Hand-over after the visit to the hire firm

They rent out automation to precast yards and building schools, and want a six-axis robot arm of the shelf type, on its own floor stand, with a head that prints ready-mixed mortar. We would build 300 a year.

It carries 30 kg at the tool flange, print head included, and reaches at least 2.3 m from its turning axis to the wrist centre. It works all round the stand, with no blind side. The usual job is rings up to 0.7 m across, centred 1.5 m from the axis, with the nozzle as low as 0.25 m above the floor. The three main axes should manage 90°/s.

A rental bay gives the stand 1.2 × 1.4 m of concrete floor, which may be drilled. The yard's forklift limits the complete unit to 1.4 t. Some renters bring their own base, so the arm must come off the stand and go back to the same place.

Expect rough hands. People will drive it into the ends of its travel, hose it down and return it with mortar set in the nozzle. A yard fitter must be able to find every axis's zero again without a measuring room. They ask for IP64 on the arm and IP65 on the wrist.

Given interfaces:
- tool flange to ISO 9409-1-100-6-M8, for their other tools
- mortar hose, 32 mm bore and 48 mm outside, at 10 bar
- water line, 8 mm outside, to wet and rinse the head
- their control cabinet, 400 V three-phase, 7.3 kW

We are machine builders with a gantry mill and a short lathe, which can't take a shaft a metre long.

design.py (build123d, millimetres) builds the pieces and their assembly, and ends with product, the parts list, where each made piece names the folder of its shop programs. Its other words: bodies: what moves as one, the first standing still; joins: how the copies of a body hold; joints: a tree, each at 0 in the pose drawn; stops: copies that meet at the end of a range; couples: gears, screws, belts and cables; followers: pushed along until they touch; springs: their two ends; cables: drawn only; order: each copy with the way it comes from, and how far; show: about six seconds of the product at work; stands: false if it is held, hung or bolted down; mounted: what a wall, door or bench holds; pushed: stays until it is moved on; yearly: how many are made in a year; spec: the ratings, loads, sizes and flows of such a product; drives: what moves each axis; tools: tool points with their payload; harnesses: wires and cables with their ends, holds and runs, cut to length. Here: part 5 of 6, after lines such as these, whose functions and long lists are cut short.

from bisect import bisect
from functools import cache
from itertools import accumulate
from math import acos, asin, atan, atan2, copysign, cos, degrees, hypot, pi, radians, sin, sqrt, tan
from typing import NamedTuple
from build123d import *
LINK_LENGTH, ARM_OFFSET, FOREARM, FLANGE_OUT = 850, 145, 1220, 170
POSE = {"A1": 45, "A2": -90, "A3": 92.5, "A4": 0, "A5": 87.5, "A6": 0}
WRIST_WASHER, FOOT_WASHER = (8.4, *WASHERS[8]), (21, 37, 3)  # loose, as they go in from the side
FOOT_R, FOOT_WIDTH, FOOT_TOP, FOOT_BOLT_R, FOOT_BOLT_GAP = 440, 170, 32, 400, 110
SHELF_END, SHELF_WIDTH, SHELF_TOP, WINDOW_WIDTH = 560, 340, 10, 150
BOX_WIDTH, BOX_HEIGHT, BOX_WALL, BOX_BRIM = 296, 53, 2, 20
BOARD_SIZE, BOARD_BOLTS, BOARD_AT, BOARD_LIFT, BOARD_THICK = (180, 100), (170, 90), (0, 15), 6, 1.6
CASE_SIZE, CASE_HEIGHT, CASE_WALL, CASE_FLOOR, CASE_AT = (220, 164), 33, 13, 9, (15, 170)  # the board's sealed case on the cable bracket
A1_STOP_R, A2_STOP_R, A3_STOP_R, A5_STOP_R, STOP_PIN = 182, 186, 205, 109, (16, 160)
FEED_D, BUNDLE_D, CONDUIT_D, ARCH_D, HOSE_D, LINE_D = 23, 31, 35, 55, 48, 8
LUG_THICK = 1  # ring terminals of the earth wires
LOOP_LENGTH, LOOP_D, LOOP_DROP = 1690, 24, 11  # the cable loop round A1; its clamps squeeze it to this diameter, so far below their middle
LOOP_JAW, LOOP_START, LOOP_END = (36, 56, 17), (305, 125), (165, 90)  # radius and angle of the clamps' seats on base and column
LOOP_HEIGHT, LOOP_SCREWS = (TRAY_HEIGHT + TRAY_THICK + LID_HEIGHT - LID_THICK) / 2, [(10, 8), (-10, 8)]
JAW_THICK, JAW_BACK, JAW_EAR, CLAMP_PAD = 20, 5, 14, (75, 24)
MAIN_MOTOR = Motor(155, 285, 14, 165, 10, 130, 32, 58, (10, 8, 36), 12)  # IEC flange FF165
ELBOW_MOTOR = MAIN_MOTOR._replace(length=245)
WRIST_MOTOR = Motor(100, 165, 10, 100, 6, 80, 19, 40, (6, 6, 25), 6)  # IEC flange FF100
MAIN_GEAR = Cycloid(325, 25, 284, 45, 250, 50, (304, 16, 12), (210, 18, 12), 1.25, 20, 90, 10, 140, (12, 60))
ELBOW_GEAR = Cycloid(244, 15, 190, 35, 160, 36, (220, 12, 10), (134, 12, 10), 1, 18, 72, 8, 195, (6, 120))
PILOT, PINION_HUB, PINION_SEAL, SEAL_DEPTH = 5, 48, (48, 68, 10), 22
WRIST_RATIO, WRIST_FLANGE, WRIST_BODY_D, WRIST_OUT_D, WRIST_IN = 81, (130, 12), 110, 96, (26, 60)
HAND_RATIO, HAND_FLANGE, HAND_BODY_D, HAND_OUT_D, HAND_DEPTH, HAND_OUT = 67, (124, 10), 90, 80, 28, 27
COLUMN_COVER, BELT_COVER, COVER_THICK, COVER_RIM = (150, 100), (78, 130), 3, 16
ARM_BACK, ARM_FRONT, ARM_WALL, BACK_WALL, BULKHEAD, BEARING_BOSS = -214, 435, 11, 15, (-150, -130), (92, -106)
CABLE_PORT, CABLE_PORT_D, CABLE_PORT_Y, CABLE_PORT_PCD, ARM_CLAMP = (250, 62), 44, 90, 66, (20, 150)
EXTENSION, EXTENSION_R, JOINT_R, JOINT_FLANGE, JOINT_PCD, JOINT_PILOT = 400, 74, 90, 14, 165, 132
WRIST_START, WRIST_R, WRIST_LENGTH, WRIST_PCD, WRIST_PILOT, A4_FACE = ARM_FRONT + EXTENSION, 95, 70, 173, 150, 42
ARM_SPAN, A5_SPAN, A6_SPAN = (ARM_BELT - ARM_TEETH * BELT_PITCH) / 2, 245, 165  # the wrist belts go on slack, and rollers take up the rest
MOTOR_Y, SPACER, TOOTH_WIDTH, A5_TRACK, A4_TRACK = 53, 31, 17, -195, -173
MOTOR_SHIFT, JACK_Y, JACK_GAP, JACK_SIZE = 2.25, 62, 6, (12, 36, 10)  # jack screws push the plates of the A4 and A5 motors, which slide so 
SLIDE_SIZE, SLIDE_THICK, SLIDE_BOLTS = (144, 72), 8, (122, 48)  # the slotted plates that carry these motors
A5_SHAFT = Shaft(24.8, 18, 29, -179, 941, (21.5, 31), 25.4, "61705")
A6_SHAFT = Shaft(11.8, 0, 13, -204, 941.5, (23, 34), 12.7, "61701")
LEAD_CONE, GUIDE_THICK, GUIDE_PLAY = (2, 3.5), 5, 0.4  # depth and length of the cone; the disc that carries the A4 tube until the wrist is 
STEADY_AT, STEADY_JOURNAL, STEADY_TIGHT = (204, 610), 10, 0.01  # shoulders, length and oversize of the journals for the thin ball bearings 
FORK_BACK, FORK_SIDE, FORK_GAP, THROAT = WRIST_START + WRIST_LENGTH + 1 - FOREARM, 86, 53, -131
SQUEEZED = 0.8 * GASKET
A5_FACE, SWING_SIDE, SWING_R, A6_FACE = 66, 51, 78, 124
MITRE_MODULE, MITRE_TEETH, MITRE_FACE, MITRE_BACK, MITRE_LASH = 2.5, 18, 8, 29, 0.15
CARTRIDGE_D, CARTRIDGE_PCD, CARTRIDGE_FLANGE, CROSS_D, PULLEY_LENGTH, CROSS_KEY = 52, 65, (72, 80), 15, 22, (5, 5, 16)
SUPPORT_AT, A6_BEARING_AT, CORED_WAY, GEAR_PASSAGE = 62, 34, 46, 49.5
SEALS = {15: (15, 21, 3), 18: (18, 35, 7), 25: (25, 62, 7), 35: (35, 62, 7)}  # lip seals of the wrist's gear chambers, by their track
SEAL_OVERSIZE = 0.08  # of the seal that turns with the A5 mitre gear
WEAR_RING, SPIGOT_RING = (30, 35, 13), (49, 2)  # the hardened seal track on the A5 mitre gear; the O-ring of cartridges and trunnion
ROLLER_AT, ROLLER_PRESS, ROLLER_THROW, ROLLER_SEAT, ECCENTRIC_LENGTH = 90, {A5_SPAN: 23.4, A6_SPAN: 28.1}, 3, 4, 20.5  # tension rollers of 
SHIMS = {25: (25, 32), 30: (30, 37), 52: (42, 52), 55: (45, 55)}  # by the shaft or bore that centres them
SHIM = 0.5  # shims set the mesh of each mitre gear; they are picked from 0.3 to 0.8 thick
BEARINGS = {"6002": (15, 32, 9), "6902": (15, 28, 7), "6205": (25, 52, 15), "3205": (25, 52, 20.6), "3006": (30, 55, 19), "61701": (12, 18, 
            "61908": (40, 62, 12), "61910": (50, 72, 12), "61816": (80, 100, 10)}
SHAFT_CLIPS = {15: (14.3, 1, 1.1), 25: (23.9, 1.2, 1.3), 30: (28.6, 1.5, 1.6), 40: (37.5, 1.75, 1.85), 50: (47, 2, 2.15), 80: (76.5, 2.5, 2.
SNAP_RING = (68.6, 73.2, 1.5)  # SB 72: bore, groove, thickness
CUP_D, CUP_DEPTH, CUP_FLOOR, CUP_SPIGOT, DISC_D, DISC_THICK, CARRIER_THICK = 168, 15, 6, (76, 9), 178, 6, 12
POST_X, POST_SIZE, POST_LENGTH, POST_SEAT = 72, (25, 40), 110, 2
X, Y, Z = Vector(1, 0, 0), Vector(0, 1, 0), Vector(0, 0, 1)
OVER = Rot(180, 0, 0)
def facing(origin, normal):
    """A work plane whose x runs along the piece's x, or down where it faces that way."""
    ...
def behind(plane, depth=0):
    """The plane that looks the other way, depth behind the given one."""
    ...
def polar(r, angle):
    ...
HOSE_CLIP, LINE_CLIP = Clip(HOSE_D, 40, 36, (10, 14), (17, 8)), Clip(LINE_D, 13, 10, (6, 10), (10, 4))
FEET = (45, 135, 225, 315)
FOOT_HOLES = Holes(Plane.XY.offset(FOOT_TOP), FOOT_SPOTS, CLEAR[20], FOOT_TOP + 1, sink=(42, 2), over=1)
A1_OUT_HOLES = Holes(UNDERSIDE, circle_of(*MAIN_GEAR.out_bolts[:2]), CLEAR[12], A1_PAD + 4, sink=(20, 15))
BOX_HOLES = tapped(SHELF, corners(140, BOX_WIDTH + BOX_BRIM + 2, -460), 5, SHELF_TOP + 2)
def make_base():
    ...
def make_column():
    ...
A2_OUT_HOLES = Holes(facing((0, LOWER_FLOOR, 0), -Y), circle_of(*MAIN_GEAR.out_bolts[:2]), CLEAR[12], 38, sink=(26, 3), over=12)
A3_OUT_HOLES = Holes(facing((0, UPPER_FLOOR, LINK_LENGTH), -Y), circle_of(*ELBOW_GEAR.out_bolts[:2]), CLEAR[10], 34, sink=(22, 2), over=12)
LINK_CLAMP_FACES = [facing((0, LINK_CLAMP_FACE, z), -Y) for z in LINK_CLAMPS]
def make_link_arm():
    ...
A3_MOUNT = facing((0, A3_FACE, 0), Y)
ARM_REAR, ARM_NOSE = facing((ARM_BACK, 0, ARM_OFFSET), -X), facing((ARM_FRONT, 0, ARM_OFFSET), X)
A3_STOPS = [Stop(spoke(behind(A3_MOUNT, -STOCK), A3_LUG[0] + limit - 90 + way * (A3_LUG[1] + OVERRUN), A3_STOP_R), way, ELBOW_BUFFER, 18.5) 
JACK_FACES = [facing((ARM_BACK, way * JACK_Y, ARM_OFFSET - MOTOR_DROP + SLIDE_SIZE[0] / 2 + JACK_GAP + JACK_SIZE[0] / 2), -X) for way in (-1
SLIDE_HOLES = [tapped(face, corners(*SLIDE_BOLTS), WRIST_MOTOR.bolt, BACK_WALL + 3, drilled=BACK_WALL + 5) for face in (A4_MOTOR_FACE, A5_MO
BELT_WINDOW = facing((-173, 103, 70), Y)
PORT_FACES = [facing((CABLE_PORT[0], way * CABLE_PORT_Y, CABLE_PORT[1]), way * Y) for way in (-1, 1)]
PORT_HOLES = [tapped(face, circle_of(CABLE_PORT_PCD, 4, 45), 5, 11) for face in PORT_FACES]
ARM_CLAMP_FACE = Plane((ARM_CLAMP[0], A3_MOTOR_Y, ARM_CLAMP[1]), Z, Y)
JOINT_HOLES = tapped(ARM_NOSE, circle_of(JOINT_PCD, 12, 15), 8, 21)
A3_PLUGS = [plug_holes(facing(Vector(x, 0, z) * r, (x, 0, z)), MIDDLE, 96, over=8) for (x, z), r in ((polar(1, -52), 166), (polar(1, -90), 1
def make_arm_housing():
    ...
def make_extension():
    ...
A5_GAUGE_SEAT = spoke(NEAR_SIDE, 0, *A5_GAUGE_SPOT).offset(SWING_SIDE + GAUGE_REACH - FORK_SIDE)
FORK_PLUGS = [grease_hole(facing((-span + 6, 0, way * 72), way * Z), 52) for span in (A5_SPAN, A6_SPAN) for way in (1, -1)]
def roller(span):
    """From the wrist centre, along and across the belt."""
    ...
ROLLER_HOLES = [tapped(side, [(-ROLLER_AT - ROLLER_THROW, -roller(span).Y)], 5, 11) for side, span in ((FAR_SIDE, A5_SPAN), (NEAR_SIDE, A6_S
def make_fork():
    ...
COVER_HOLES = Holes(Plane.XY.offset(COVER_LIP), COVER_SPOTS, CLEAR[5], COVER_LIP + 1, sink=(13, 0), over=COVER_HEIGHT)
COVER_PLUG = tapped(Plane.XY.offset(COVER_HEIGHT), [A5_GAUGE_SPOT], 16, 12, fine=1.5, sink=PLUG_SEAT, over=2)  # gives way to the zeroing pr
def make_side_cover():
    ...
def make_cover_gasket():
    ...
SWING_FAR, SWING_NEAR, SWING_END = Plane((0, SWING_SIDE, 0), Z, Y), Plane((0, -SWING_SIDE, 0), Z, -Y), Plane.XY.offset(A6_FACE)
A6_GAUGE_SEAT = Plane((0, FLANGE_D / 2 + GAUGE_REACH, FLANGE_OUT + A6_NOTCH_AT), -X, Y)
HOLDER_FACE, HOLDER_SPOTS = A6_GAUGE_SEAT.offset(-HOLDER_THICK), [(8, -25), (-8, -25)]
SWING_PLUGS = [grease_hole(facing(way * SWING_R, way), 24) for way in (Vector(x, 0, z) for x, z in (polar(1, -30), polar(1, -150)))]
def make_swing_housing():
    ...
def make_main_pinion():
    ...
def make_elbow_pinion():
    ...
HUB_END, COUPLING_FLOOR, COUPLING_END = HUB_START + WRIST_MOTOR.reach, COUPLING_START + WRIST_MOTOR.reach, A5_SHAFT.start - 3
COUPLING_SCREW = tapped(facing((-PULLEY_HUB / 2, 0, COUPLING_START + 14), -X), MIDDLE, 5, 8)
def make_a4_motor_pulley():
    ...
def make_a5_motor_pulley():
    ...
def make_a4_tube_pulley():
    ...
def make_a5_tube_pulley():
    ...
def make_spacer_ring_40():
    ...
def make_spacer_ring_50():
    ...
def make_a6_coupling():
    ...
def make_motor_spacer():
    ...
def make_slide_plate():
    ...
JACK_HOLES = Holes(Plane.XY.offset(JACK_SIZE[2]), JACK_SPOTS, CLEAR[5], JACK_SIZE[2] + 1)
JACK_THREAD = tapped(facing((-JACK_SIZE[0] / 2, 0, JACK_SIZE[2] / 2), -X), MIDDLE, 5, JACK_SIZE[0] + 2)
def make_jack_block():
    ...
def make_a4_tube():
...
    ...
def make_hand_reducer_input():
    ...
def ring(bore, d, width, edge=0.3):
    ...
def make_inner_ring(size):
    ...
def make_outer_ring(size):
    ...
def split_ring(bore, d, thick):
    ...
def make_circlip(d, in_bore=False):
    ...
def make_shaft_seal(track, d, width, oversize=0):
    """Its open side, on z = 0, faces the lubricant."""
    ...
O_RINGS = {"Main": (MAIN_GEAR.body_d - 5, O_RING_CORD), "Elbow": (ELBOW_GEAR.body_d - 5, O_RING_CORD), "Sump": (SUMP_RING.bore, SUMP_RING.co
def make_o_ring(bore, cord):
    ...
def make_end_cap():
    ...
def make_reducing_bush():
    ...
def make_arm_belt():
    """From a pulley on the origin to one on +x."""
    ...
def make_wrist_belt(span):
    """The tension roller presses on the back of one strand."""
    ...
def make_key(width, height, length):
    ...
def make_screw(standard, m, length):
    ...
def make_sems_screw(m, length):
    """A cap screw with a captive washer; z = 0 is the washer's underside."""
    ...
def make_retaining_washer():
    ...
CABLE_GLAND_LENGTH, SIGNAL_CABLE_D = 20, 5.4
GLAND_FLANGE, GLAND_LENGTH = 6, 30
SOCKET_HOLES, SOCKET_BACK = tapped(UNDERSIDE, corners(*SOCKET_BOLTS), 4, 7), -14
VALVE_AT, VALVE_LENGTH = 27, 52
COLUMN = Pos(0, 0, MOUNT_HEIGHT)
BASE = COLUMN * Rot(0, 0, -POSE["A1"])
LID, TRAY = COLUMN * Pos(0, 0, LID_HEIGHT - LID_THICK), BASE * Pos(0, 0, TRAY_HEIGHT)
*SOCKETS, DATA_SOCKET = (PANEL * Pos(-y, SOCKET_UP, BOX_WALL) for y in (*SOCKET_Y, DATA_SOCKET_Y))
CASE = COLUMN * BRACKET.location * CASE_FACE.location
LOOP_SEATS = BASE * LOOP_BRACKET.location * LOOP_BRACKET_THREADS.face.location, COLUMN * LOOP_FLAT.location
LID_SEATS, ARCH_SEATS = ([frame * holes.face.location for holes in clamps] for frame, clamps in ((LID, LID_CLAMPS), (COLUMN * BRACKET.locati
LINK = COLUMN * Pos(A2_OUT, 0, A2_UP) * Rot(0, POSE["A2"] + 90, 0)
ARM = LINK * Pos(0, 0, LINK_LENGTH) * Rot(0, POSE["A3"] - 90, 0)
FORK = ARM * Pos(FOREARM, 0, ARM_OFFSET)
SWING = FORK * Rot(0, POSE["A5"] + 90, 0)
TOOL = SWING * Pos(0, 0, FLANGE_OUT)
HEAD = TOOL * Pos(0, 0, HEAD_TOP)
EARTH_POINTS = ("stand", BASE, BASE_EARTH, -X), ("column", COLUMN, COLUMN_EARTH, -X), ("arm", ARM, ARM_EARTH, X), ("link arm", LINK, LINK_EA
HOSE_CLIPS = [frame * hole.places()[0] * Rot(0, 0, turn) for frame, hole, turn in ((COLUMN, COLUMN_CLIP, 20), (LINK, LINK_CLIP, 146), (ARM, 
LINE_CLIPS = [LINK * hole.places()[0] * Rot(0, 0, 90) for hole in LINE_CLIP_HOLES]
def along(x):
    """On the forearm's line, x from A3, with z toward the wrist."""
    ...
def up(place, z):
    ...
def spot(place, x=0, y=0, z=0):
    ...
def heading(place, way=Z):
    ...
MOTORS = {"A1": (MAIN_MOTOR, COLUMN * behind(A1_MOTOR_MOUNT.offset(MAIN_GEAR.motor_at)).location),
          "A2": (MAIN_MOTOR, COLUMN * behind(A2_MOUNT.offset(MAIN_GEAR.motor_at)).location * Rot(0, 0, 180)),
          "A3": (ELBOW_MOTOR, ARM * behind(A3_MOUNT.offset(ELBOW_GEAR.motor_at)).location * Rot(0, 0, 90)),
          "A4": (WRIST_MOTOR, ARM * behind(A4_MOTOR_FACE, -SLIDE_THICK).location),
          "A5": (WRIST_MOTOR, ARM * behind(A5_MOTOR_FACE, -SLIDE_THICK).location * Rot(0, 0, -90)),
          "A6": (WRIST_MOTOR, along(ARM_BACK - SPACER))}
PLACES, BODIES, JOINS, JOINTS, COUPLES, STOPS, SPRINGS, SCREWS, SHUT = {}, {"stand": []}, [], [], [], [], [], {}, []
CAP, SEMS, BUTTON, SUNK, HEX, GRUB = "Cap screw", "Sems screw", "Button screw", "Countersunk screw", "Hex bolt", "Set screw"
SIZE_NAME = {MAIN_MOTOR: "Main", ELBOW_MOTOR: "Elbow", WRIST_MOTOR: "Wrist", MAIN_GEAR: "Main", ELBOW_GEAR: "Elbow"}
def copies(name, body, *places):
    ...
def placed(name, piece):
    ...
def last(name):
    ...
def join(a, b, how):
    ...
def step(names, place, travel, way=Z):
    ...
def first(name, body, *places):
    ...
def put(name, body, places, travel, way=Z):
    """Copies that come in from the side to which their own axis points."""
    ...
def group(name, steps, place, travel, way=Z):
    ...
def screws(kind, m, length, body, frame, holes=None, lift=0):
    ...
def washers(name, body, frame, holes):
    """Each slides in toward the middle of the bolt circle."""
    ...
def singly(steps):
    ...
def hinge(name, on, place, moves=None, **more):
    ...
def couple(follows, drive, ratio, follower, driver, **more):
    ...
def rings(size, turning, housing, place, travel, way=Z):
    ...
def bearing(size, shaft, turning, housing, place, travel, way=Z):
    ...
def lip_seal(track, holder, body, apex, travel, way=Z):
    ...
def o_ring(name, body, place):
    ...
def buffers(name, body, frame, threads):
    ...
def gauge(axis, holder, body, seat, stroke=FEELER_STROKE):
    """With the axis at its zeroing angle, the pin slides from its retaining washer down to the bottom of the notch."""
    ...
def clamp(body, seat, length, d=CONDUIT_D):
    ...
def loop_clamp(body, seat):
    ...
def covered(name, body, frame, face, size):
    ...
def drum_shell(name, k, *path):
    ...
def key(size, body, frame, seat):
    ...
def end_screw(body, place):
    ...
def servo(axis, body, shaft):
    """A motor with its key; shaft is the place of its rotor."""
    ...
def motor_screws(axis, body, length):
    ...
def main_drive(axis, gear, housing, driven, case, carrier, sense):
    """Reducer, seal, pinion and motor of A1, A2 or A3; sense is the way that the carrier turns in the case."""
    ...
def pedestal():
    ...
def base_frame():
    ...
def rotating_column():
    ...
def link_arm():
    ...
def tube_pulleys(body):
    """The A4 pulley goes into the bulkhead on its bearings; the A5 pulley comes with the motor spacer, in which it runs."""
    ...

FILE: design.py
def arm():
    body, line, a3 = "arm", along(0), ARM * A3_MOUNT.location
    hinge("A3", "link arm", a3, body)
    steps = [*first("Arm housing", body, ARM),
             *main_drive("A3", ELBOW_GEAR, body, "link arm", a3, up(LINK, LINK_LENGTH) * A3_MOUNT.location, -1), *join("Shaft seal", "Arm housing", "press"),
             *buffers("Elbow buffer", body, ARM, [stop.thread for stop in A3_STOPS]), *(s for hole in A3_PLUGS for s in put("Taper plug", body, ARM * hole.places(-2)[0], 14)),
             *tube_pulleys(body)]
    for axis, holes, track, seat in zip(("A4", "A5"), SLIDE_HOLES, (A4_TRACK, A5_TRACK), JACK_FACES):
        shaft, rotor, jack = ARM * behind(holes.face, -SLIDE_THICK).location, f"{axis} rotor", ARM * seat.location
        belt = ARM * Plane((track, 0, ARM_OFFSET), holes.face.origin - ARM_REAR.origin, X).location
        motor = [*servo(axis, body, shaft), *put("Slide plate", body, shaft, 45), *motor_screws(axis, body, 20),
                 *put(f"{axis} motor pulley", rotor, up(shaft, SLIDE_THICK - ARM_BACK), 45), *end_screw(rotor, up(shaft, HUB_END + SLIDE_THICK - ARM_BACK))]
        steps += [*group(f"{axis} jack", [*first("Jack block", body, jack), *screws(CAP, 5, 25, body, jack, JACK_THREAD, 25 - JACK_SIZE[0] - JACK_GAP)], jack, 20), *screws(CAP, 5, 20, body, jack, JACK_HOLES),
                  *group(f"{axis} motor", motor, shaft, 65, -Z), *screws(SEMS, 6, 25, body, ARM, holes, SLIDE_THICK),
                  {"put": copies("Arm belt", body, belt), "in_place": "threaded"}]  # hung in before spacer and motor, and led onto the pulley through the side window
        hinge(rotor, body, shaft)
        couple(rotor, f"{axis} tube", None, f"{axis} motor pulley-1", f"{axis} tube pulley-1", belt=last("Arm belt"))
    steps += [*group("A6 motor", [*servo("A6", body, MOTORS["A6"][1]), *put("A6 coupling", "A6 rotor", line, 45), *screws(GRUB, 5, 5, "A6 rotor", line, COUPLING_SCREW, -0.5)], line, 70, -Z),
              *motor_screws("A6", body, 60), *put("Belt gasket", body, ARM * BELT_WINDOW.location, 20),
              *covered("Belt cover", body, ARM, BELT_WINDOW.offset(SQUEEZED), BELT_COVER), *put("Hose clip", body, HOSE_CLIPS[2], 15)]
    for face, holes in zip(PORT_FACES, PORT_HOLES):
        steps += [*put("Conduit gland", body, ARM * face.location, 15), *screws(CAP, 5, 16, body, ARM, holes, GLAND_FLANGE)]
    return [*steps, *put("Tube guide", body, along(ARM_FRONT - PILOT - GUIDE_THICK - GUIDE_PLAY), 15),
            *put("Extension", body, along(ARM_FRONT), 20), *singly(screws(SEMS, 8, 35, body, ARM, JOINT_HOLES, JOINT_FLANGE)),
            *steadied("A6 shaft", A6_SHAFT.steady, "A6 rotor", "A5 tube"), *steadied("A5 tube", A5_SHAFT.steady, "A5 tube", "A4 tube"), *put("A4 tube", "A4 tube", line, 1250)]


def steadied(shaft, size, body, tube):
    """A shaft with the two bearings on which it runs in the next tube, each pressed against its shoulder from the nearer end."""
    steps = [*first(shaft, body, along(0)), *bearing(size, shaft, body, tube, along(STEADY_AT[0] - BEARINGS[size][2]), 450, -Z), *bearing(size, shaft, body, tube, along(STEADY_AT[1]), 450)]
    return group(shaft, steps, along(0), 1250)


def tension_roller(axis, place, holes, drive, pulley):
    """Two ball bearings on an eccentric, which its screw clamps to the fork."""
    name = f"{axis} roller"
    steps = [*first("Eccentric", "fork", place), *(s for k in range(2) for s in bearing("6902", "Eccentric", "fork", name, up(place, ROLLER_SEAT + k * ROLLER_WIDTH), 20)),
             *put(f"Circlip {ROLLER_BORE}", "fork", up(place, ROLLER_SEAT + 2 * ROLLER_WIDTH), 6)]
    hinge(name, "fork", place)
    couple(name, drive, None, last("Outer ring 6902"), pulley, belt=f"{axis} belt-1", crossed=True)
    return [*group(name, steps, place, 25), *screws(CAP, 5, 30, "fork", FORK, holes, ECCENTRIC_LENGTH)]


def cross_drive(name, holder, housing, place, seat):
    """A cross shaft on two ball bearings in its cartridge or trunnion, sealed inside and out."""
    groove = spigot_groove(seat)
    return [*first(holder, housing, place), *rings("6002", name, housing, up(place, INNER_BEARING_AT), 25, -Z), *lip_seal(CROSS_HUB, holder, housing, place, 15, -Z),
            *put("Cross shaft", name, place, 85, -Z), *join("Inner ring 6002", "Cross shaft", "press"), *put("Bearing sleeve", name, place, 75),
            *bearing("6002", "Cross shaft", name, housing, up(place, OUTER_BEARING_AT), 35), *key(CROSS_KEY, name, place, CROSS_KEY_SEAT), *put("Mesh shim", housing, up(place, seat), 60, -Z),
            *o_ring("Spigot O-ring", housing, up(place * groove.face.location, -groove.width / 2))]


def mitre_drive(name, body, housing, place, size, seat=MITRE_BACK, hollow=False):
    """A mitre gear with its bearing; one shim sets the mesh, and the other takes up the play behind the circlip. The hollow gear carries a seal and a wear ring."""
    bore, d, width = BEARINGS[size]
    steps = [*first(name, body, place), *put(f"Shim {bore}", body, up(place, seat - SHIM), 110), *bearing(size, name, body, housing, up(place, seat), 110), *put(f"Circlip {bore}", body, up(place, seat + width), 90)]
    if hollow:
        steps += [*lip_seal(A6_SHANK, name, body, place, 45), *put("Wear ring", body, up(place, seat + width + SHAFT_CLIPS[bore][1]), 20), *join("Wear ring", name, "press")]
    return [*group(name, steps, place, 140), *put(f"Shim {d}", housing, up(place, seat + width), 110), *put(f"Bore circlip {d}", housing, up(place, seat + width + SHIM), 110)]


def wrist_reducer(case, output, driven):
    """Each argument is a body with the place of the part that it carries."""
    return step([copy for part, (body, place) in (("case", case), ("output", output), ("input", driven)) for copy in copies(f"Wrist reducer {part}", body, place)], case[1], 85)


def grease_plugs(body, frame, holes):
    return [s for hole in holes for s in put("Grease plug", body, frame * hole.places(-2)[0], 14)]

def swing_housing():
    body, hand, holder = "swing", up(SWING, A6_FACE), SWING * HOLDER_FACE.location
    unit = [copy for part, carrier in (("case", body), ("output", "flange"), ("input", "A6 input")) for copy in copies(f"Hand reducer {part}", carrier, hand)]
    return [*first("Swing housing", body, SWING), *mitre_drive("Hand mitre gear", "A6 input", body, SWING, "6205", A6_BEARING_AT), *lip_seal(25, "Swing housing", body, SWING, 75),
            *key(CROSS_KEY, "A6 input", SWING, HAND_KEY_SEAT), *step(unit, hand, 35), *screws(CAP, 5, 20, body, hand, HAND_FLANGE_HOLES), *grease_plugs(body, SWING, SWING_PLUGS),
            *put("Tool flange", "flange", TOOL, 10), *screws(CAP, 6, 16, "flange", TOOL, FLANGE_HOLES),
            *group("gauge holder", [*first("Gauge holder", body, holder), *gauge("A6", "Gauge holder", body, SWING * A6_GAUGE_SEAT.location)], holder, 20), *screws(CAP, 5, 20, body, holder, HOLDER_HOLES)]


def wrist():
    a4, a5 = along(WRIST_START + A4_FACE) * OVER, FORK * facing((0, A5_FACE, 0), Y).location
    a5_out, pivot = SWING * SWING_FAR.offset(A5_FACE - SWING_SIDE).location, SWING * SWING_NEAR.offset(-SWING_SIDE).location
    a5_mitre, a6_mitre, a5_cross, a6_cross = (FORK * facing((-span, 0, 0), way).location for span, way in ((A5_SPAN, -X), (A6_SPAN, -X), (A5_SPAN, Y), (A6_SPAN, -Y)))
    stop = FORK * facing((-A5_STOP_R, 0, 0), Y).location
    steps = [*first("Fork", "fork", FORK), *gauge("A5", "Fork", "fork", FORK * A5_GAUGE_SEAT.location), *grease_plugs("fork", FORK, FORK_PLUGS),
             *put("Wrist buffer", "fork", up(stop, 0.1 - FORK_GAP), 100, Y), *put("Stop pin", "fork", up(stop, -STOP_PIN[1] / 2), 170), *join("Stop pin", "Fork", "press"),
             *mitre_drive("A6 mitre gear", "A6 rotor", "fork", a6_mitre, "3205"), *mitre_drive("A5 mitre gear", "A5 tube", "fork", a5_mitre, "3006", hollow=True),
             *lip_seal(WEAR_RING[1], "Fork", "fork", a5_mitre, 20)]
    for name, place in (("A5 cross shaft", a5_cross), ("A6 cross shaft", a6_cross)):
        top = up(place, FORK_SIDE + PULLEY_LENGTH)
        steps += [*group(name, cross_drive(name, "Cartridge", "fork", place, CARTRIDGE_FLANGE[0]), place, 80), *screws(CAP, 5, 20, "fork", place, CARTRIDGE_HOLES),
                  *put("Fork pulley", name, top * OVER, 25, -Z), *end_screw(name, top)]
    trunnion = [*cross_drive("pivot shaft", "Trunnion", "swing", pivot, SWING_SIDE), *bearing("61816", "Trunnion", "swing", "fork", up(pivot, SUPPORT_AT), 50),
                *put("Circlip 80", "swing", up(pivot, SUPPORT_AT + BEARINGS["61816"][2]), 40)]
    housing = [*first("Wrist housing", "arm", along(WRIST_START)), *gauge("A4", "Wrist housing", "arm", along(WRIST_START) * A4_GAUGE_SEAT.location, SLANTED_STROKE),
               *wrist_reducer(("arm", a4), ("fork", a4), ("A4 tube", a4)), *screws(CAP, 5, 25, "arm", a4, WRIST_CASE_HOLES)]
    steps += [*group("swing housing", swing_housing(), FORK, 180, X),
              *wrist_reducer(("fork", a5), ("swing", a5_out), ("A5 input", a5)), *screws(CAP, 5, 25, "fork", a5, WRIST_CASE_HOLES), *screws(CAP, 6, 55, "swing", a5_out, WRIST_OUT_HOLES),
              *put("A5 pulley", "A5 input", a5, 10), *screws(CAP, 4, 25, "A5 input", a5, A5_PULLEY_HOLES),
              *group("trunnion", trunnion, pivot, 80), *screws(CAP, 5, 40, "swing", pivot, TRUNNION_HOLES),
              *put("Fork pulley", "pivot shaft", up(pivot, FORK_SIDE), 25), *end_screw("pivot shaft", up(pivot, FORK_SIDE + PULLEY_LENGTH)),
              *group("wrist housing", housing, a4, 10), *screws(CAP, 6, 55, "fork", a4, WRIST_OUT_HOLES),
              *put("A4 hub", "A4 tube", a4, 35), *screws(CAP, 4, 14, "A4 tube", a4, WRIST_IN_HOLES[0], 6)]
    for axis, span, holes, drive, pulley in zip(("A5", "A6"), (A5_SPAN, A6_SPAN), ROLLER_HOLES, ("A5 input", "pivot shaft"), ("A5 pulley-1", "Fork pulley-3")):
        side = holes.face
        belt, cover = FORK * side.location * Rot(0, 0, 180), FORK * side.offset(SQUEEZED).location
        steps += [{"put": copies(f"{axis} belt", "fork", up(belt, FORK_TRACK)), "in_place": "threaded"}, *tension_roller(axis, belt * Pos(roller(span)), holes, drive, pulley),
                  *put("Cover gasket", "fork", FORK * side.location, 35), *put("Side cover", "fork", cover, 35), *screws(CAP, 5, 16, "fork", cover, COVER_HOLES),
                  *put("Screw plug", "fork", cover * COVER_PLUG.places()[0], 15)]
    hinge("A4", "arm", along(WRIST_START), "fork")
    hinge("A5", "fork", up(a5, -A5_FACE), "swing")
    hinge("A6", "swing", TOOL, "flange")
    for name, on, place in (("A4 tube", "arm", along(0)), ("A5 input", "fork", a5), ("A5 cross shaft", "fork", a5_cross), ("A5 tube", "fork", a5_mitre * OVER),
                            ("A6 input", "swing", SWING), ("pivot shaft", "swing", pivot), ("A6 cross shaft", "fork", a6_cross), ("A6 rotor", "fork", a6_mitre * OVER)):
        hinge(name, on, place)
    couple("A4 tube", "A4", -WRIST_RATIO, "Wrist reducer input-1", "Wrist reducer output-1", unit=True)
    couple("A5 input", "A5", -WRIST_RATIO, "Wrist reducer input-2", "Wrist reducer output-2", unit=True)
    couple("A5 cross shaft", "A5 input", None, "Fork pulley-1", "A5 pulley-1", belt="A5 belt-1")
    couple("A5 tube", "A5 cross shaft", 1, "A5 mitre gear-1", "Cross shaft-1")
    couple("A6 input", "A6", -HAND_RATIO, "Hand reducer input-1", "Hand reducer output-1", unit=True)
    couple("pivot shaft", "A6 input", -1, "Cross shaft-3", "Hand mitre gear-1")
    couple("A6 cross shaft", "pivot shaft", None, "Fork pulley-2", "Fork pulley-3", belt="A6 belt-1")
    couple("A6 rotor", "A6 cross shaft", 1, "A6 mitre gear-1", "Cross shaft-2")
    return steps


def print_head():
    body, carrier, outlet, tail = "flange", up(TOOL, CUP_FLOOR + DISC_THICK), HEAD * HEAD_FLOOR.location, HEAD * TAIL_FACE.location
    head = [*first("Head block", body, HEAD), *put("Nozzle", body, outlet, 20), *put("Nozzle tip", body, up(outlet, NOZZLE_END), 15),
            *put("Pressure gauge", body, HEAD * SENSOR_PORT.places()[0], 40), *put("Dosing valve", body, HEAD * DOSING_PORT.places()[0], 95),
            *put("Mortar coupling", body, HEAD * INLET.location, 20), *put("Hose tail", body, tail, 20), *put("Hose ferrule", body, tail, 55), *join("Hose ferrule", "Hose tail", "crimp"),
            *put("Tool post", body, carrier * Pos(POST_X, 0, CARRIER_THICK - POST_SEAT), 20, -Z), *put("Tool carrier", body, carrier, 20, -Z), *screws(CAP, 6, 120, body, carrier, CARRIER_HOLES)]
    return [*put("Dowel 8x30", body, TOOL * Pos(*FLANGE_PIN[0], -9), 12), *join("Dowel 8x30", "Tool flange", "press"),
            *put("Tool cup", body, TOOL, 30), *put("Tool disc", body, up(TOOL, CUP_FLOOR), 20), *group("print head", head, TOOL, 20),
            *singly(screws(CAP, 8, 35, body, TOOL, FLANGE_WORK[1], CUP_FLOOR + DISC_THICK + CARRIER_THICK))]


def after_wiring():
    """What closes on the laid harnesses; the loop's clamps are reached through the drum's open rear."""
    lid = up(CASE, CASE_HEIGHT)
    return [*loop_clamp("stand", LOOP_SEATS[0]), *loop_clamp("column", LOOP_SEATS[1]), {"put": copies("Edge guard", "column", LID * LID_SLOT_AT), "in_place": "opened"},
            *(s for seat in LID_SEATS for s in clamp("column", seat, 40)), *(s for seat in ARCH_SEATS for s in clamp("column", seat, 65, ARCH_D)), *clamp("column", LID * FEED_CLAMP.face.location, 30, FEED_D),
            *(s for face in LINK_CLAMP_FACES for s in clamp("link arm", LINK * face.location, 45)), *clamp("arm", ARM * ARM_CLAMP_FACE.location, 45, BUNDLE_D),
            *(s for body, frame, hole, _ in EARTH_POINTS
              for s in put("Lock washer M6", body, frame * hole.places(LUG_THICK)[0], 10) + screws(HEX, 6, 10, body, frame, hole, LUG_THICK + LOCK_WASHER[2])),
            *put("Case gasket", "column", lid, 20), *put("Case lid", "column", up(lid, SQUEEZED), 20), *screws(CAP, 4, 12, "column", CASE, CASE_LID_HOLES, SQUEEZED + COVER_THICK),
            *drum_shell("Drum shell", 1, X * 400), *drum_shell("Rear drum shell", 2, X * 28, Z * 140, X * 300),
            *put("Connector box", "stand", up(BASE, SHELF_TOP), 60), *screws(BUTTON, 5, 10, "stand", BASE, BOX_HOLES, BOX_WALL)]


def robot():
    return [*base_frame(), *group("column", rotating_column(), COLUMN, 150), *screws(CAP, 12, 40, "stand", BASE, A1_OUT_HOLES),
            *group("link arm", link_arm(), LINK, 60, -Y), *screws(SEMS, 12, 55, "link arm", LINK, A2_OUT_HOLES),
            *group("arm", arm(), LINK, 60, Y), *screws(SEMS, 10, 50, "link arm", LINK, A3_OUT_HOLES),
            *group("wrist", wrist(), ARM, 220, X), *washers("Washer M8", "arm", along(WRIST_START), WRIST_HOLES),
            *singly(screws(CAP, 8, 90, "arm", along(WRIST_START), WRIST_HOLES, WRIST_WASHER[2])), *after_wiring()]


LOCK_WASHER = (6.4, 11, 0.7)
LOCATORS = {name: BASE * Rot(0, 0, angle) * Pos(FOOT_BOLT_R, 0) for name, angle in zip(("Locating pin", "Flattened locating pin"), FEET[::2])}
ORDER = [*pedestal(), *(s for name, place in LOCATORS.items() for s in put(name, "stand", place, 30) + join(name, "Adapter plate", "press")),
         *group("robot", robot(), BASE, 60), *washers("Washer M20", "stand", BASE, FOOT_HOLES),
         *singly(screws(HEX, 20, 55, "stand", BASE, FOOT_HOLES, FOOT_WASHER[2])), *print_head()]


# ================================================================ wiring
# Supply, all from the cabinet, which is left out with its fuses, servo stages, contactors and two-channel stop circuit:
#   3 x 400 V from one servo stage for each motor (at stall A1 and A2 14 A, A3 8 A, A4 to A6 2.8 A, 2.5 times that for seconds), and 24 V 1 A from one brake output for each.
#   A stop button drops the contactors and these outputs, and the brakes close.
#   X30, motors A1 and A2: insert with 6 contacts of 40 A 690 V for the phases and 36 of 10 A 160 V, of which the brakes take four.
#   X32, motors A3 to A6: insert with 32 contacts of 16 A 500 V, of which twenty are taken.
#   X31, data: 24 V 0.5 A and RS-485 for the resolver board, which has its own fuse and makes its own 5 V and 3.3 V.
# Protective earth comes in on the leading frame contacts of X30 and X32, which earth the housings; PE1 and on are the terminals of each frame's earth bar.
# Each motor, and base, column, link arm and arm housing, has an earth wire of its own; socket plate and hood are zinc-plated and screwed to the base's bare shelf.
# Every motor has one screened servo cable with 600 V ETFE cores and a PUR sheath, in which the brake's pair has a screen of its own; the screens end on the earth bars and in the plugs' shells.
# The plugs' glands seal on the sheaths. In the base the cables run in closed polyamide sleeves, and outside in corrugated conduit.
# Resolver and data cables are screened twisted pairs, whose screens end all round in the plugs' shells and in the glands of the board's case.
POWER_CORES = (("U", "black"), ("V", "brown"), ("PE", "green-yellow"), ("BRAKE+", "red 0.5 mm2"), ("BRAKE-", "blue 0.5 mm2"), ("W", "grey"))  # by the pins of the motor's plug
SIGNAL_CORES = (("EXC_P", "white"), ("EXC_N", "brown"), ("SIN{}_P", "green"), ("SIN{}_N", "yellow"), ("COS{}_P", "grey"), ("COS{}_N", "pink"), ("TEMP{}", "blue"), ("GND", "red"))
MOTOR_CABLES = {MAIN_MOTOR: (14, 4, 9.9), ELBOW_MOTOR: (8, 1.5, 7.2), WRIST_MOTOR: (2.8, 0.75, 6)}  # amps, section, diameter
ARCH_PLANE = COLUMN * ARCH.location


def panel_end(piece, place, **plug):
    return {"on": "Socket plate-1", "drawn": piece, "at": spot(place, z=SOCKET_BACK), "out": heading(place, -Z), **plug}


def motor_end(k, signal=False):
    motor, place = MOTORS[f"A{k}"]
    stator, mouth = f"{SIZE_NAME[motor]} motor stator", place * motor_sockets(motor)[signal].location
    plugs = ("M17 6", "M12 8") if motor == WRIST_MOTOR else ("M23 6", "M17 8")
    return {"on": f"{stator}-{PLACES[stator].index(place) + 1}", "by": plugs[signal], "at": spot(mouth), "out": heading(mouth), "row": heading(place), "keyed": "marked with its axis"}


def earth_end(k):
    _, frame, hole, way = EARTH_POINTS[k - 1]
    face = frame * hole.places()[0]
    return {"on": f"Hex bolt M6x10-{k}", "by": "ring M6", "at": spot(face), "out": heading(frame, way), "row": heading(face), "after": f"Hex bolt M6x10-{k}"}


def held(seat, at, way):
    return {**next(hold for place, hold in SHUT if (place.position - seat.position).length < 1), "at": spot(seat, *at), "along": heading(seat, way)}


def clamped(seat, way=1, d=CONDUIT_D):
    return held(seat, (0, 0, d / 2 + JAW_BACK), way * Y)


def case_gland(k):
    place = PLACES["Cable gland"][k - 1]
    return {"by": f"Cable gland-{k}", "at": spot(place, z=CABLE_GLAND_LENGTH / 2), "along": heading(place)}


def breakout(frame, at, way):
    return {"at": spot(frame, *at), "along": heading(frame, Vector(way).normalized())}


def run(start, length, end, frame=COLUMN, *points, cover=None):
    return {"via": [start, length, *(spot(frame, *point) for point in points), end], **({"cover": cover} if cover else {})}


def harness(name, *parts):
    """Gathers the ends, holds, runs, wires and cables of its parts."""
    return {"name": name, "after": last("Cap screw M8x90"), **{kind: {k: v for part in parts for k, v in part.get(kind, {}).items()} for kind in ("ends", "holds")},
            **{kind: [v for part in parts for v in part.get(kind, [])] for kind in ("runs", "wires", "cables")}}


def a1_loop():
    """All cables and earth wires in one sleeve: a rolling U between the drum and the column's hub, and the rise through the lid."""
    out, within, groove, cap = LOOP_START[0] + LOOP_JAW[2] + 3, LOOP_END[0] + LOOP_JAW[2] + 3, (0, -LOOP_DROP, LOOP_JAW[2]), LID * LID_SLOT_AT * Pos(GROMMET_SPOT, 0)
    start, end, half = LOOP_START[1] - POSE["A1"], LOOP_END[1], (out - within) / 2
    bend = (start * out + end * within - degrees(LOOP_LENGTH - pi * half)) / (out + within)
    turn = [*(polar(out, start + (bend - start) * k / 10) for k in range(1, 11)), polar(within + half, bend - degrees(half / (within + half))),
            *(polar(within, bend + (end - bend) * k / 8) for k in range(8))]
    return {"holds": {"drum": breakout(BASE, (-294, 72, 70), (0.2, 0.85, 0.48)), "tray": held(LOOP_SEATS[0], groove, -X), "hub": held(LOOP_SEATS[1], groove, X),
                      "lid": {"by": "Edge guard-1", "after": "Edge guard-1", "at": spot(cap, z=GROMMET_HEIGHT), "along": heading(cap)}, "motors": breakout(cap, (0, 0, GROMMET_HEIGHT + 30), Z)},
            "runs": [run("drum", 245, "tray", BASE, (-278, 135, 106), (-240, 207, 121), cover="sleeve"), run("tray", LOOP_LENGTH, "hub", COLUMN, *((*at, LOOP_HEIGHT - LOOP_DROP) for at in turn), cover="sleeve"),
                     run("hub", 244, "lid", cap, (-45, 20, -41), (-8, 3, -5), cover="sleeve"), run("lid", 30, "motors", cover="sleeve")]}


def motor_feed(k, socket, phase, earth, brake):
    """From a socket to a motor; phase and brake are the first of their pins there."""
    motor = MOTORS[f"A{k}"][0]
    amps, mm2, d = MOTOR_CABLES[motor]
    pins = zip((phase, phase + 1, f"PE{earth}", brake, brake + 1, phase + 2), POWER_CORES, (amps, amps, 0, 1, 1, amps))
    cores = [[core if core == "PE" else f"A{k} {core}", str(a), str(b), colour, load] for b, (a, (core, colour), load) in enumerate(pins, 1)]
    return {"ends": {f"XM{k}": motor_end(k)}, "cables": [{"kind": f"4x{mm2}+2x0.5 ETFE screened robot cable", "d": d, "from": socket, "to": f"XM{k}", "cores": cores}]}


def earth_wire(k, terminal, mm2):
    return {"ends": {f"PE{k}": earth_end(k)}, "wires": [["PE", terminal, f"PE{k}.1", f"{mm2} mm2 green-yellow flex"]]}


def board_lead(k):
    """From a plug of the board through its gland; the housing goes on after the cable is threaded."""
    return {"ends": {f"J{k}": {"board": "Resolver board-1", "ref": f"J{k}", "keyed": "each lies before its own gland", "fitted_in_place": True}},
            "holds": {f"gland {k}": case_gland(k)}, "runs": [run(f"J{k}", 56, f"gland {k}")]}


def resolver_cable(k):
    lead, cores = board_lead(k), [[core.format(k), str(pin), str(pin), colour, 0.03] for pin, (core, colour) in enumerate(SIGNAL_CORES, 1)]
    return {**lead, "ends": {**lead["ends"], f"XP{k}": motor_end(k, signal=True)},
            "cables": [{"kind": "8x0.14 screened twisted-pair robot cable", "d": SIGNAL_CABLE_D, "from": f"J{k}", "to": f"XP{k}", "cores": cores}]}


def data_cable():
    lead, lines = board_lead(7), (("+24V", "red", 0.5), ("GND", "blue", 0.5), ("RS485_A", "white", 0.05), ("RS485_B", "brown", 0.05))
    cable = {"kind": "4x0.25 screened twisted-pair robot cable", "d": SIGNAL_CABLE_D, "from": "X31", "to": "J7",
             "cores": [[net, str(pin), str(pin), colour, amps] for pin, (net, colour, amps) in enumerate(lines, 1)]}
    return {**lead, "ends": {**lead["ends"], "X31": panel_end("Data socket-1", DATA_SOCKET, by="M23 6")}, "cables": [cable]}


def shoulder_feeds():
    """The harness's branches for the motors of A1 and A2."""
    ends = {"X30": panel_end("Panel socket-1", SOCKETS[0], by="heavy-duty", amps=40)}
    feed = LID * FEED_CLAMP.face.location
    holds = {"earth": breakout(BASE, (-495, -84, 38), X), "flank": clamped(feed, -1, FEED_D), "nose": breakout(feed, (0, -40, FEED_D / 2 + JAW_BACK), -Y)}
    runs = [run("X30", 47, "earth"), run("earth", 105, "PE1"), run("earth", 300, "drum", BASE, (-400, -70, 45), (-345, -35, 46), (-310, 15, 52), cover="sleeve"),
            run("motors", 280, "XM1", COLUMN, (-210, 160, 340), (-195, 118, 408)),
            run("motors", 490, "flank", COLUMN, (-170, 190, 320), (-90, 207, 325), (-10, 225, 255), (60, 240, 195), cover="conduit 17"), run("flank", 40, "nose", cover="conduit 17"),
            run("nose", 240, "XM2"), run("nose", 350, "PE2", COLUMN, (280, 225, 205), (360, 130, 245))]
    return [{"ends": ends, "holds": holds, "runs": runs}, motor_feed(1, "X30", 1, 1, 11), motor_feed(2, "X30", 4, 2, 13), earth_wire(1, "X30.PE3", 4), earth_wire(2, "X30.PE4", 4)]


def robot_harness():
    ends, axes = {"X32": panel_end("Arm socket-1", SOCKETS[1], by="heavy-duty", amps=16)}, {1: 290, 3: 245, 4: 225, 5: 205, 6: 215}  # and their resolver cables' lengths from the case
    holds = {"box": breakout(BASE, (-385, 20, 45), X), "shoulder": breakout(ARCH_PLANE, (ARCH_RISER, 305, 0), Y), "riser": clamped(ARCH_SEATS[0], 1, ARCH_D), "arch": clamped(ARCH_SEATS[1], 1, ARCH_D),
             "turret": breakout(ARCH_PLANE, (-195, 398, 0), (-1, -1.2, 0)), "lid rear": clamped(LID_SEATS[0]), "lid side": clamped(LID_SEATS[1]),
             "link foot": clamped(LINK * LINK_CLAMP_FACES[0].location), "link head": clamped(LINK * LINK_CLAMP_FACES[1].location),
             "link": breakout(LINK * LINK_CLAMP_FACES[0].location, (0, 40, CONDUIT_D / 2 + JAW_BACK), Y),
             **{name: {"by": f"Conduit gland-{k + 1}", "at": spot(ARM * PORT_FACES[k].location, z=GLAND_LENGTH / 2), "along": heading(ARM, Y)} for k, name in enumerate(("gland in", "gland out"))},
             "elbow": breakout(ARM, (CABLE_PORT[0], 145, CABLE_PORT[1]), Y), "arm": clamped(ARM * ARM_CLAMP_FACE.location, -1, BUNDLE_D), "rear": breakout(ARM, (-120, 135, 150), (-1, 0.2, 0))}
    runs = [run("X32", 167, "box"), run("X31", 200, "box"), run("box", 122, "drum", BASE, (-335, 27, 47), cover="sleeve"),
            run("motors", 340, "shoulder", ARCH_PLANE, (-42, 110, 6), (25, 175, 0), (95, 235, 0), cover="sleeve"),
            *(run(f"gland {k}", length, "shoulder", PLACES["Cable gland"][k - 1], (-6, -8, 55), (-16, -38, 72), (-30, -62, 45)) for k, length in {**axes, 7: 315}.items()),
            run("shoulder", 49, "riser", cover="conduit 41"), run("riser", 400, "arch", ARCH_PLANE, (80, 450, 0), (-20, 505, 0), (-110, 480, 0), cover="conduit 41"),
            run("arch", 53, "turret", cover="conduit 41"), run("turret", 310, "XP1", COLUMN, (-318, 118, 505), (-270, 135, 455), (-200, 115, 448)),
            run("turret", 485, "lid rear", COLUMN, (-345, 80, 450), (-335, 62, 300), (-300, 10, 212), cover="conduit 26"),
            run("lid rear", 480, "lid side", COLUMN, *((*polar(r, a), 194) for r, a in ((285, 215), (275, 240), (265, 265))), cover="conduit 26"),
            run("lid side", 600, "link foot", COLUMN, (200, -292, 190), (330, -305, 160), (465, -315, 145), (544, -285, 200), cover="conduit 26"),
            run("link foot", 40, "link", cover="sleeve"), run("link", 660, "link head", cover="sleeve"), run("link", 250, "PE4", LINK, (38, -215, 120), (54, -160, 50)),
            run("link head", 692, "gland in", LINK, (15, -265, 835), (70, -330, 875), (160, -360, 890), (245, -300, 895), (258, -190, 898), cover="conduit 26"),
            run("gland in", 210, "gland out", cover="conduit 26"), run("gland out", 40, "elbow", cover="conduit 26"), run("elbow", 205, "PE3", ARM, (222, 170, 66), (170, 120, 25)),
            run("elbow", 420, "XM3", ARM, (225, 225, 115), (130, 246, 205), (45, 246, 222)), run("elbow", 405, "XP3", ARM, (225, 240, 110), (130, 275, 190), (45, 278, 205)),
            run("elbow", 320, "arm", ARM, (215, 205, 115), (115, 145, 150), cover="conduit 23"), run("arm", 141, "rear", cover="conduit 23"),
            run("rear", 330, "XM4", ARM, (-230, 155, 95), (-312, 95, 56)), run("rear", 380, "XP4", ARM, (-250, 160, 100), (-348, 95, 56)),
            run("rear", 465, "XM5", ARM, (-200, 150, 70), (-205, 135, -80), (-262, 122, -140)), run("rear", 485, "XP5", ARM, (-215, 160, 70), (-235, 150, -80), (-300, 135, -130)),
            run("rear", 305, "XM6", ARM, (-250, 158, 185), (-335, 125, 207)), run("rear", 360, "XP6", ARM, (-260, 168, 190), (-372, 130, 207))]
    # the plugs go through link arm and glands one by one
    return harness("Robot", {"ends": ends, "holds": holds, "runs": runs}, a1_loop(), *shoulder_feeds(), *(motor_feed(k + 3, "X32", 5 * k + 1, k + 1, 5 * k + 4) for k in range(4)),
                   *(resolver_cable(k) for k in axes), data_cable(), earth_wire(3, "X32.PE5", 1.5), earth_wire(4, "X32.PE6", 1.5))


def a2_resolver_harness():
    return harness("A2 resolver", resolver_cable(2), {"runs": [run("gland 2", 515, "XP2", COLUMN, (40, 362, 308), (200, 335, 270))]})


def through(body, frame, *points):
    return [[body, spot(frame, *point)] for point in points]


def guided(body, clip, size=HOSE_CLIP):
    return [[body, spot(clip, z=size.height), heading(clip, X)]]


# The two hoses belong to the printing cell. Between their lashing and the head they stand out in a bow behind the forearm, which is their slack for the wrist.
# With them on, the controller keeps A5 between -5 and 95 degrees and A4 and A6 within 45; the nozzle is round, so printing needs no more. The listed ranges hold with the hoses off
FLOOR, TIED_AT, TIE_D = Location(), (548, 130, 241), 4
MORTAR_HOSE = [*through("stand", FLOOR, (-900, 500, 24), (-700, 150, 60), (-640, 0, 600), (-579, -50, 1038), (-426, -110, 1230)), *guided("column", HOSE_CLIPS[0]),
               *through("column", COLUMN, (-50, -245, 352), (174, -330, 328)), *through("link arm", LINK, (-114, -390, 39), (103, -380, 132), (168, -360, 310), (140, -350, 457)),
               *guided("link arm", HOSE_CLIPS[1]), *through("link arm", LINK, (-156, -320, 657), (-486, -270, 740)),
               *through("arm", ARM, (-728, -150, 18), (-663, -20, 175), (-425, 60, 250), (-79, 50, 255)), *guided("arm", HOSE_CLIPS[2]),
               *through("arm", ARM, (330, 20, 268), TIED_AT, (615, 350, 260), (715, 470, 190), (850, 385, 35), (905, 100, -15)),
               *through("flange", HEAD, (280, 12, -60)), ["flange", spot(HEAD * TAIL_FACE.location, z=TAIL_COLLAR + 2), heading(HEAD * INLET.location, -Z)]]
DOSING_LINE = [*through("stand", FLOOR, (-900, 540, 5), (-690, 190, 40), (-625, 40, 600), (-555, -15, 1038), (-410, -85, 1205)), *through("column", COLUMN, (-172, -204, 262), (150, -320, 290)),
               *through("link arm", LINK, (-60, -345, 60)), *guided("link arm", LINE_CLIPS[0], LINE_CLIP), *through("link arm", LINK, (35, -320, 460), (40, -312, 570)),
               *guided("link arm", LINE_CLIPS[1], LINE_CLIP), *through("link arm", LINK, (40, -330, 900)),
               *through("arm", ARM, (150, -110, 190), (165, -40, 270), (330, 15, 298), (540, 150, 264), (590, 360, 274), (710, 498, 195), (865, 400, 15), (915, 115, -40)),
               *through("flange", HEAD, (235, 20, 5), (185, 0, 72)), ["flange", spot(HEAD * DOSING_PORT.face.location, z=VALVE_LENGTH), heading(HEAD, -X)]]


def hose_tie(back):
    """A cord round the extension and both hoses."""
    x, y, z = TIED_AT
    loop = [*(Vector(0, ARM_OFFSET) + polar(EXTENSION_R + TIE_D, a) for a in range(110, 321, 15)), *(Vector(y + 4, z + 4) + polar(HOSE_D / 2 + 10, a) for a in range(-40, 111, 50))]
    return {"d": TIE_D, "finish": "#1f9e6e plastic", "through": through("arm", ARM, *((x - back, p.X, p.Y) for p in [*loop, loop[0]]))}


if __name__ == "__main__":
    assembly = Compound(children=[
        *placed("Base", make_base()),  # Base
        *placed("Column", make_column()),  # Column
        *placed("Link arm", make_link_arm()),  # Link arm
        *placed("Arm housing", make_arm_housing()),  # Arm housing
        *placed("Extension", make_extension()),  # Extension
        *placed("Fork", make_fork()),  # Fork
        *placed("Side cover", make_side_cover()),  # Side cover
        *placed("Cover gasket", make_cover_gasket()),  # Cover gasket
        *placed("Swing housing", make_swing_housing()),  # Swing housing
        *placed("Main pinion", make_main_pinion()),  # Main pinion
        *placed("Elbow pinion", make_elbow_pinion()),  # Elbow pinion
        *placed("A4 motor pulley", make_a4_motor_pulley()),  # A4 motor pulley

        *placed("A5 motor pulley", make_a5_motor_pulley()),  # A5 motor pulley
        *placed("A4 tube pulley", make_a4_tube_pulley()),  # A4 tube pulley
        *placed("A5 tube pulley", make_a5_tube_pulley()),  # A5 tube pulley
        *placed("A6 coupling", make_a6_coupling()),  # A6 coupling
        *placed("Motor spacer", make_motor_spacer()),  # Motor spacer
        *placed("A4 tube", make_a4_tube()),  # A4 tube
        *placed("A5 tube", make_a5_tube()),  # A5 tube
        *placed("A6 shaft", make_a6_shaft()),  # A6 shaft
        *placed("Tube guide", make_tube_guide()),  # Tube guide
        *placed("Jack block", make_jack_block()),  # Jack block
        *placed("Slide plate", make_slide_plate()),  # Slide plate
        *placed("Spacer ring 40", make_spacer_ring_40()),  # Spacer ring 40
        *placed("Spacer ring 50", make_spacer_ring_50()),  # Spacer ring 50
        *placed("Wrist housing", make_wrist_housing()),  # Wrist housing
        *placed("A4 hub", make_a4_hub()),  # A4 hub
        *placed("Fork pulley", make_fork_pulley()),  # Fork pulley
        *placed("A5 pulley", make_a5_pulley()),  # A5 pulley
        *placed("Cross shaft", make_cross_shaft()),  # Cross shaft
        *placed("A5 mitre gear", make_a5_mitre_gear()),  # A5 mitre gear
        *placed("A6 mitre gear", make_a6_mitre_gear()),  # A6 mitre gear
        *placed("Hand mitre gear", make_hand_mitre_gear()),  # Hand mitre gear
        *placed("Cartridge", make_cartridge()),  # Cartridge
        *placed("Trunnion", make_trunnion()),  # Trunnion
        *placed("Bearing sleeve", make_bearing_sleeve()),  # Bearing sleeve
        *placed("Eccentric", make_eccentric()),  # Eccentric
        *placed("Tool flange", make_tool_flange()),  # Tool flange
        *placed("Mesh shim", make_mesh_shim()),  # Mesh shim
        *placed("Trailing block", make_trailing_block()),  # Trailing block
        *placed("Gauge cartridge", make_gauge_cartridge()),  # Gauge cartridge
        *placed("Gauge pin", make_gauge_pin()),  # Gauge pin
        *placed("Gauge spring", make_gauge_spring()),  # Gauge spring
        *placed("Gauge holder", make_gauge_holder()),  # Gauge holder
        *placed("Notch post", make_notch_post()),  # Notch post
        *placed("Tool cup", make_tool_cup()),  # Tool cup
        *placed("Tool post", make_tool_post()),  # Tool post
        *placed("Head block", make_head_block()),  # Head block
        *placed("Hose tail", make_hose_tail()),  # Hose tail
        *placed("Nozzle", make_nozzle()),  # Nozzle
        *placed("Nozzle tip", make_nozzle_tip()),  # Nozzle tip
        *placed("Tool disc", make_tool_disc()),  # Tool disc
        *placed("Tool carrier", make_tool_carrier()),  # Tool carrier
        *placed("End washer", make_end_washer()),  # End washer
        *placed("Column cover", make_column_cover()),  # Column cover
        *placed("Belt cover", make_belt_cover()),  # Belt cover
        *placed("Belt gasket", make_belt_gasket()),  # Belt gasket
        *placed("Column gasket", make_column_gasket()),  # Column gasket
        *placed("Drum lid", make_drum_lid()),  # Drum lid
        *placed("Cable tray", make_cable_tray()),  # Cable tray
        *placed("Loop bracket", make_loop_bracket()),  # Loop bracket
        *placed("Trailing ring", make_trailing_ring()),  # Trailing ring
        *placed("Drum shell", make_drum_shell()),  # Drum shell
        *placed("Rear drum shell", make_rear_drum_shell()),  # Rear drum shell
        *placed("Cable bracket", make_cable_bracket()),  # Cable bracket
        *placed("Socket plate", make_socket_plate()),  # Socket plate
        *placed("Connector box", make_connector_box()),  # Connector box
        *placed("Resolver board", make_resolver_board()),  # Resolver board
        *placed("Board case", make_board_case()),  # Board case
        *placed("Case lid", make_case_lid()),  # Case lid
        *placed("Case gasket", make_case_gasket()),  # Case gasket
        *placed("Leg flange", make_leg_flange()),  # Leg flange
        *placed("Leg web", make_leg_web()),  # Leg web
        *placed("Beam flange", make_beam_flange()),  # Beam flange
        *placed("Beam web", make_beam_web()),  # Beam web
        *placed("Cross flange", make_cross_flange()),  # Cross flange
        *placed("Top flange", make_top_flange()),  # Top flange
        *placed("Middle flange", make_middle_flange()),  # Middle flange
        *placed("Cross web", make_cross_web()),  # Cross web
        *placed("Beam rib", make_beam_rib()),  # Beam rib
        *placed("Foot plate", make_foot_plate()),  # Foot plate
        *placed("Side brace", make_side_brace()),  # Side brace
        *placed("End brace", make_end_brace()),  # End brace
        *placed("Adapter plate", make_adapter_plate()),  # Adapter plate
        *placed("Elbow motor stator", make_motor_stator(ELBOW_MOTOR)),  # Elbow motor stator
        *placed("Main motor stator", make_motor_stator(MAIN_MOTOR)),  # Main motor stator
        *placed("Wrist motor stator", make_motor_stator(WRIST_MOTOR)),  # Wrist motor stator
        *placed("Elbow motor rotor", make_motor_rotor(ELBOW_MOTOR)),  # Elbow motor rotor
        *placed("Main motor rotor", make_motor_rotor(MAIN_MOTOR)),  # Main motor rotor
        *placed("Wrist motor rotor", make_motor_rotor(WRIST_MOTOR)),  # Wrist motor rotor
        *placed("Elbow motor brake", make_motor_brake(ELBOW_MOTOR)),  # Elbow motor brake
        *placed("Main motor brake", make_motor_brake(MAIN_MOTOR)),  # Main motor brake
        *placed("Wrist motor brake", make_motor_brake(WRIST_MOTOR)),  # Wrist motor brake
        *placed("Elbow motor resolver", make_motor_resolver(ELBOW_MOTOR)),  # Elbow motor resolver
        *placed("Main motor resolver", make_motor_resolver(MAIN_MOTOR)),  # Main motor resolver
        *placed("Wrist motor resolver", make_motor_resolver(WRIST_MOTOR)),  # Wrist motor resolver
        *placed("Elbow reducer case", make_reducer_case(ELBOW_GEAR)),  # Elbow reducer case
        *placed("Main reducer case", make_reducer_case(MAIN_GEAR)),  # Main reducer case
        *placed("Elbow reducer carrier", make_reducer_carrier(ELBOW_GEAR)),  # Elbow reducer carrier
        *placed("Main reducer carrier", make_reducer_carrier(MAIN_GEAR)),  # Main reducer carrier
        *placed("Elbow reducer crank", make_reducer_crank(ELBOW_GEAR)),  # Elbow reducer crank
        *placed("Main reducer crank", make_reducer_crank(MAIN_GEAR)),  # Main reducer crank
        *placed("Wrist reducer case", make_wrist_reducer_case()),  # Wrist reducer case
        *placed("Wrist reducer output", make_wrist_reducer_output()),  # Wrist reducer output
        *placed("Wrist reducer input", make_wrist_reducer_input()),  # Wrist reducer input
        *placed("Hand reducer case", make_hand_reducer_case()),  # Hand reducer case
        *placed("Hand reducer output", make_hand_reducer_output()),  # Hand reducer output
        *placed("Hand reducer input", make_hand_reducer_input()),  # Hand reducer input
        *placed("Board spacer", ring(3.2, 6, BOARD_LIFT)),  # Board spacer
        *placed("Lock washer M6", ring(*LOCK_WASHER)),  # Lock washer M6
        *placed("Washer M8", ring(*WRIST_WASHER)),  # Washer M8
        *placed("Washer M20", ring(*FOOT_WASHER)),  # Washer M20
        *placed("Shim 25", ring(*SHIMS[25], SHIM)),  # Shim 25
        *placed("Shim 30", ring(*SHIMS[30], SHIM)),  # Shim 30
        *placed("Shim 52", ring(*SHIMS[52], SHIM)),  # Shim 52
        *placed("Shim 55", ring(*SHIMS[55], SHIM)),  # Shim 55
        *placed("Retaining washer", make_retaining_washer()),  # Retaining washer
        *placed("Inner ring 6002", make_inner_ring("6002")),  # Inner ring 6002
        *placed("Inner ring 3006", make_inner_ring("3006")),  # Inner ring 3006
        *placed("Inner ring 3205", make_inner_ring("3205")),  # Inner ring 3205
        *placed("Inner ring 61701", make_inner_ring("61701")),  # Inner ring 61701
        *placed("Inner ring 61705", make_inner_ring("61705")),  # Inner ring 61705
        *placed("Inner ring 61816", make_inner_ring("61816")),  # Inner ring 61816
        *placed("Inner ring 61908", make_inner_ring("61908")),  # Inner ring 61908
        *placed("Inner ring 61910", make_inner_ring("61910")),  # Inner ring 61910
        *placed("Inner ring 6205", make_inner_ring("6205")),  # Inner ring 6205
        *placed("Inner ring 6902", make_inner_ring("6902")),  # Inner ring 6902
        *placed("Outer ring 6002", make_outer_ring("6002")),  # Outer ring 6002
        *placed("Outer ring 3006", make_outer_ring("3006")),  # Outer ring 3006
        *placed("Outer ring 3205", make_outer_ring("3205")),  # Outer ring 3205
        *placed("Outer ring 61701", make_outer_ring("61701")),  # Outer ring 61701
        *placed("Outer ring 61705", make_outer_ring("61705")),  # Outer ring 61705
        *placed("Outer ring 61816", make_outer_ring("61816")),  # Outer ring 61816
        *placed("Outer ring 61908", make_outer_ring("61908")),  # Outer ring 61908
        *placed("Outer ring 61910", make_outer_ring("61910")),  # Outer ring 61910
        *placed("Outer ring 6205", make_outer_ring("6205")),  # Outer ring 6205
        *placed("Outer ring 6902", make_outer_ring("6902")),  # Outer ring 6902
        *placed("Bore circlip 52", make_circlip(52, in_bore=True)),  # Bore circlip 52
        *placed("Bore circlip 55", make_circlip(55, in_bore=True)),  # Bore circlip 55
        *placed("Bore circlip 62", make_circlip(62, in_bore=True)),  # Bore circlip 62
        *placed("Snap ring", split_ring(*SNAP_RING)),  # Snap ring
        *placed("Circlip 15", make_circlip(15)),  # Circlip 15
        *placed("Circlip 25", make_circlip(25)),  # Circlip 25
        *placed("Circlip 30", make_circlip(30)),  # Circlip 30
        *placed("Circlip 40", make_circlip(40)),  # Circlip 40
        *placed("Circlip 50", make_circlip(50)),  # Circlip 50
        *placed("Circlip 80", make_circlip(80)),  # Circlip 80
        *placed("Shaft seal", make_shaft_seal(*PINION_SEAL)),  # Shaft seal
        *placed("Shaft seal 15", make_shaft_seal(*SEALS[15], SEAL_OVERSIZE)),  # Shaft seal 15
        *placed("Shaft seal 18", make_shaft_seal(*SEALS[18])),  # Shaft seal 18
        *placed("Shaft seal 25", make_shaft_seal(*SEALS[25])),  # Shaft seal 25
        *placed("Shaft seal 35", make_shaft_seal(*SEALS[35])),  # Shaft seal 35
        *placed("Wear ring", ring(*WEAR_RING)),  # Wear ring
        *placed("End cap", make_end_cap()),  # End cap
        *placed("Reducing bush", make_reducing_bush()),  # Reducing bush
        *placed("Elbow O-ring", make_o_ring(*O_RINGS["Elbow"])),  # Elbow O-ring
        *placed("Main O-ring", make_o_ring(*O_RINGS["Main"])),  # Main O-ring
        *placed("Sump O-ring", make_o_ring(*O_RINGS["Sump"])),  # Sump O-ring
        *placed("Spigot O-ring", make_o_ring(*O_RINGS["Spigot"])),  # Spigot O-ring
        *placed("Arm belt", make_arm_belt()),  # Arm belt
        *placed("A5 belt", make_wrist_belt(A5_SPAN)),  # A5 belt
        *placed("A6 belt", make_wrist_belt(A6_SPAN)),  # A6 belt
        *placed("Key 10x8x36", make_key(10, 8, 36)),  # Key 10x8x36
        *placed("Key 5x5x16", make_key(5, 5, 16)),  # Key 5x5x16
        *placed("Key 6x6x25", make_key(6, 6, 25)),  # Key 6x6x25
        *placed("Countersunk screw M5x16", make_screw("ISO10642", 5, 16)),  # Countersunk screw M5x16
        *placed("Sems screw M6x20", make_sems_screw(6, 20)),  # Sems screw M6x20
        *placed("Sems screw M6x25", make_sems_screw(6, 25)),  # Sems screw M6x25
        *placed("Sems screw M6x60", make_sems_screw(6, 60)),  # Sems screw M6x60
        *placed("Sems screw M8x35", make_sems_screw(8, 35)),  # Sems screw M8x35
        *placed("Sems screw M10x50", make_sems_screw(10, 50)),  # Sems screw M10x50
        *placed("Sems screw M12x55", make_sems_screw(12, 55)),  # Sems screw M12x55
        *placed("Hex bolt M6x10", make_screw("ISO4017", 6, 10)),  # Hex bolt M6x10
        *placed("Hex bolt M16x30", make_screw("ISO4017", 16, 30)),  # Hex bolt M16x30
        *placed("Hex bolt M20x35", make_screw("ISO4017", 20, 35)),  # Hex bolt M20x35
        *placed("Hex bolt M20x55", make_screw("ISO4017", 20, 55)),  # Hex bolt M20x55
        *placed("Set screw M5x5", make_screw("ISO4026", 5, 5)),  # Set screw M5x5
        *placed("Cap screw M3x6", make_screw("ISO4762", 3, 6)),  # Cap screw M3x6
        *placed("Cap screw M3x12", make_screw("ISO4762", 3, 12)),  # Cap screw M3x12
        *placed("Cap screw M4x8", make_screw("ISO4762", 4, 8)),  # Cap screw M4x8
        *placed("Cap screw M4x12", make_screw("ISO4762", 4, 12)),  # Cap screw M4x12
        *placed("Cap screw M4x14", make_screw("ISO4762", 4, 14)),  # Cap screw M4x14
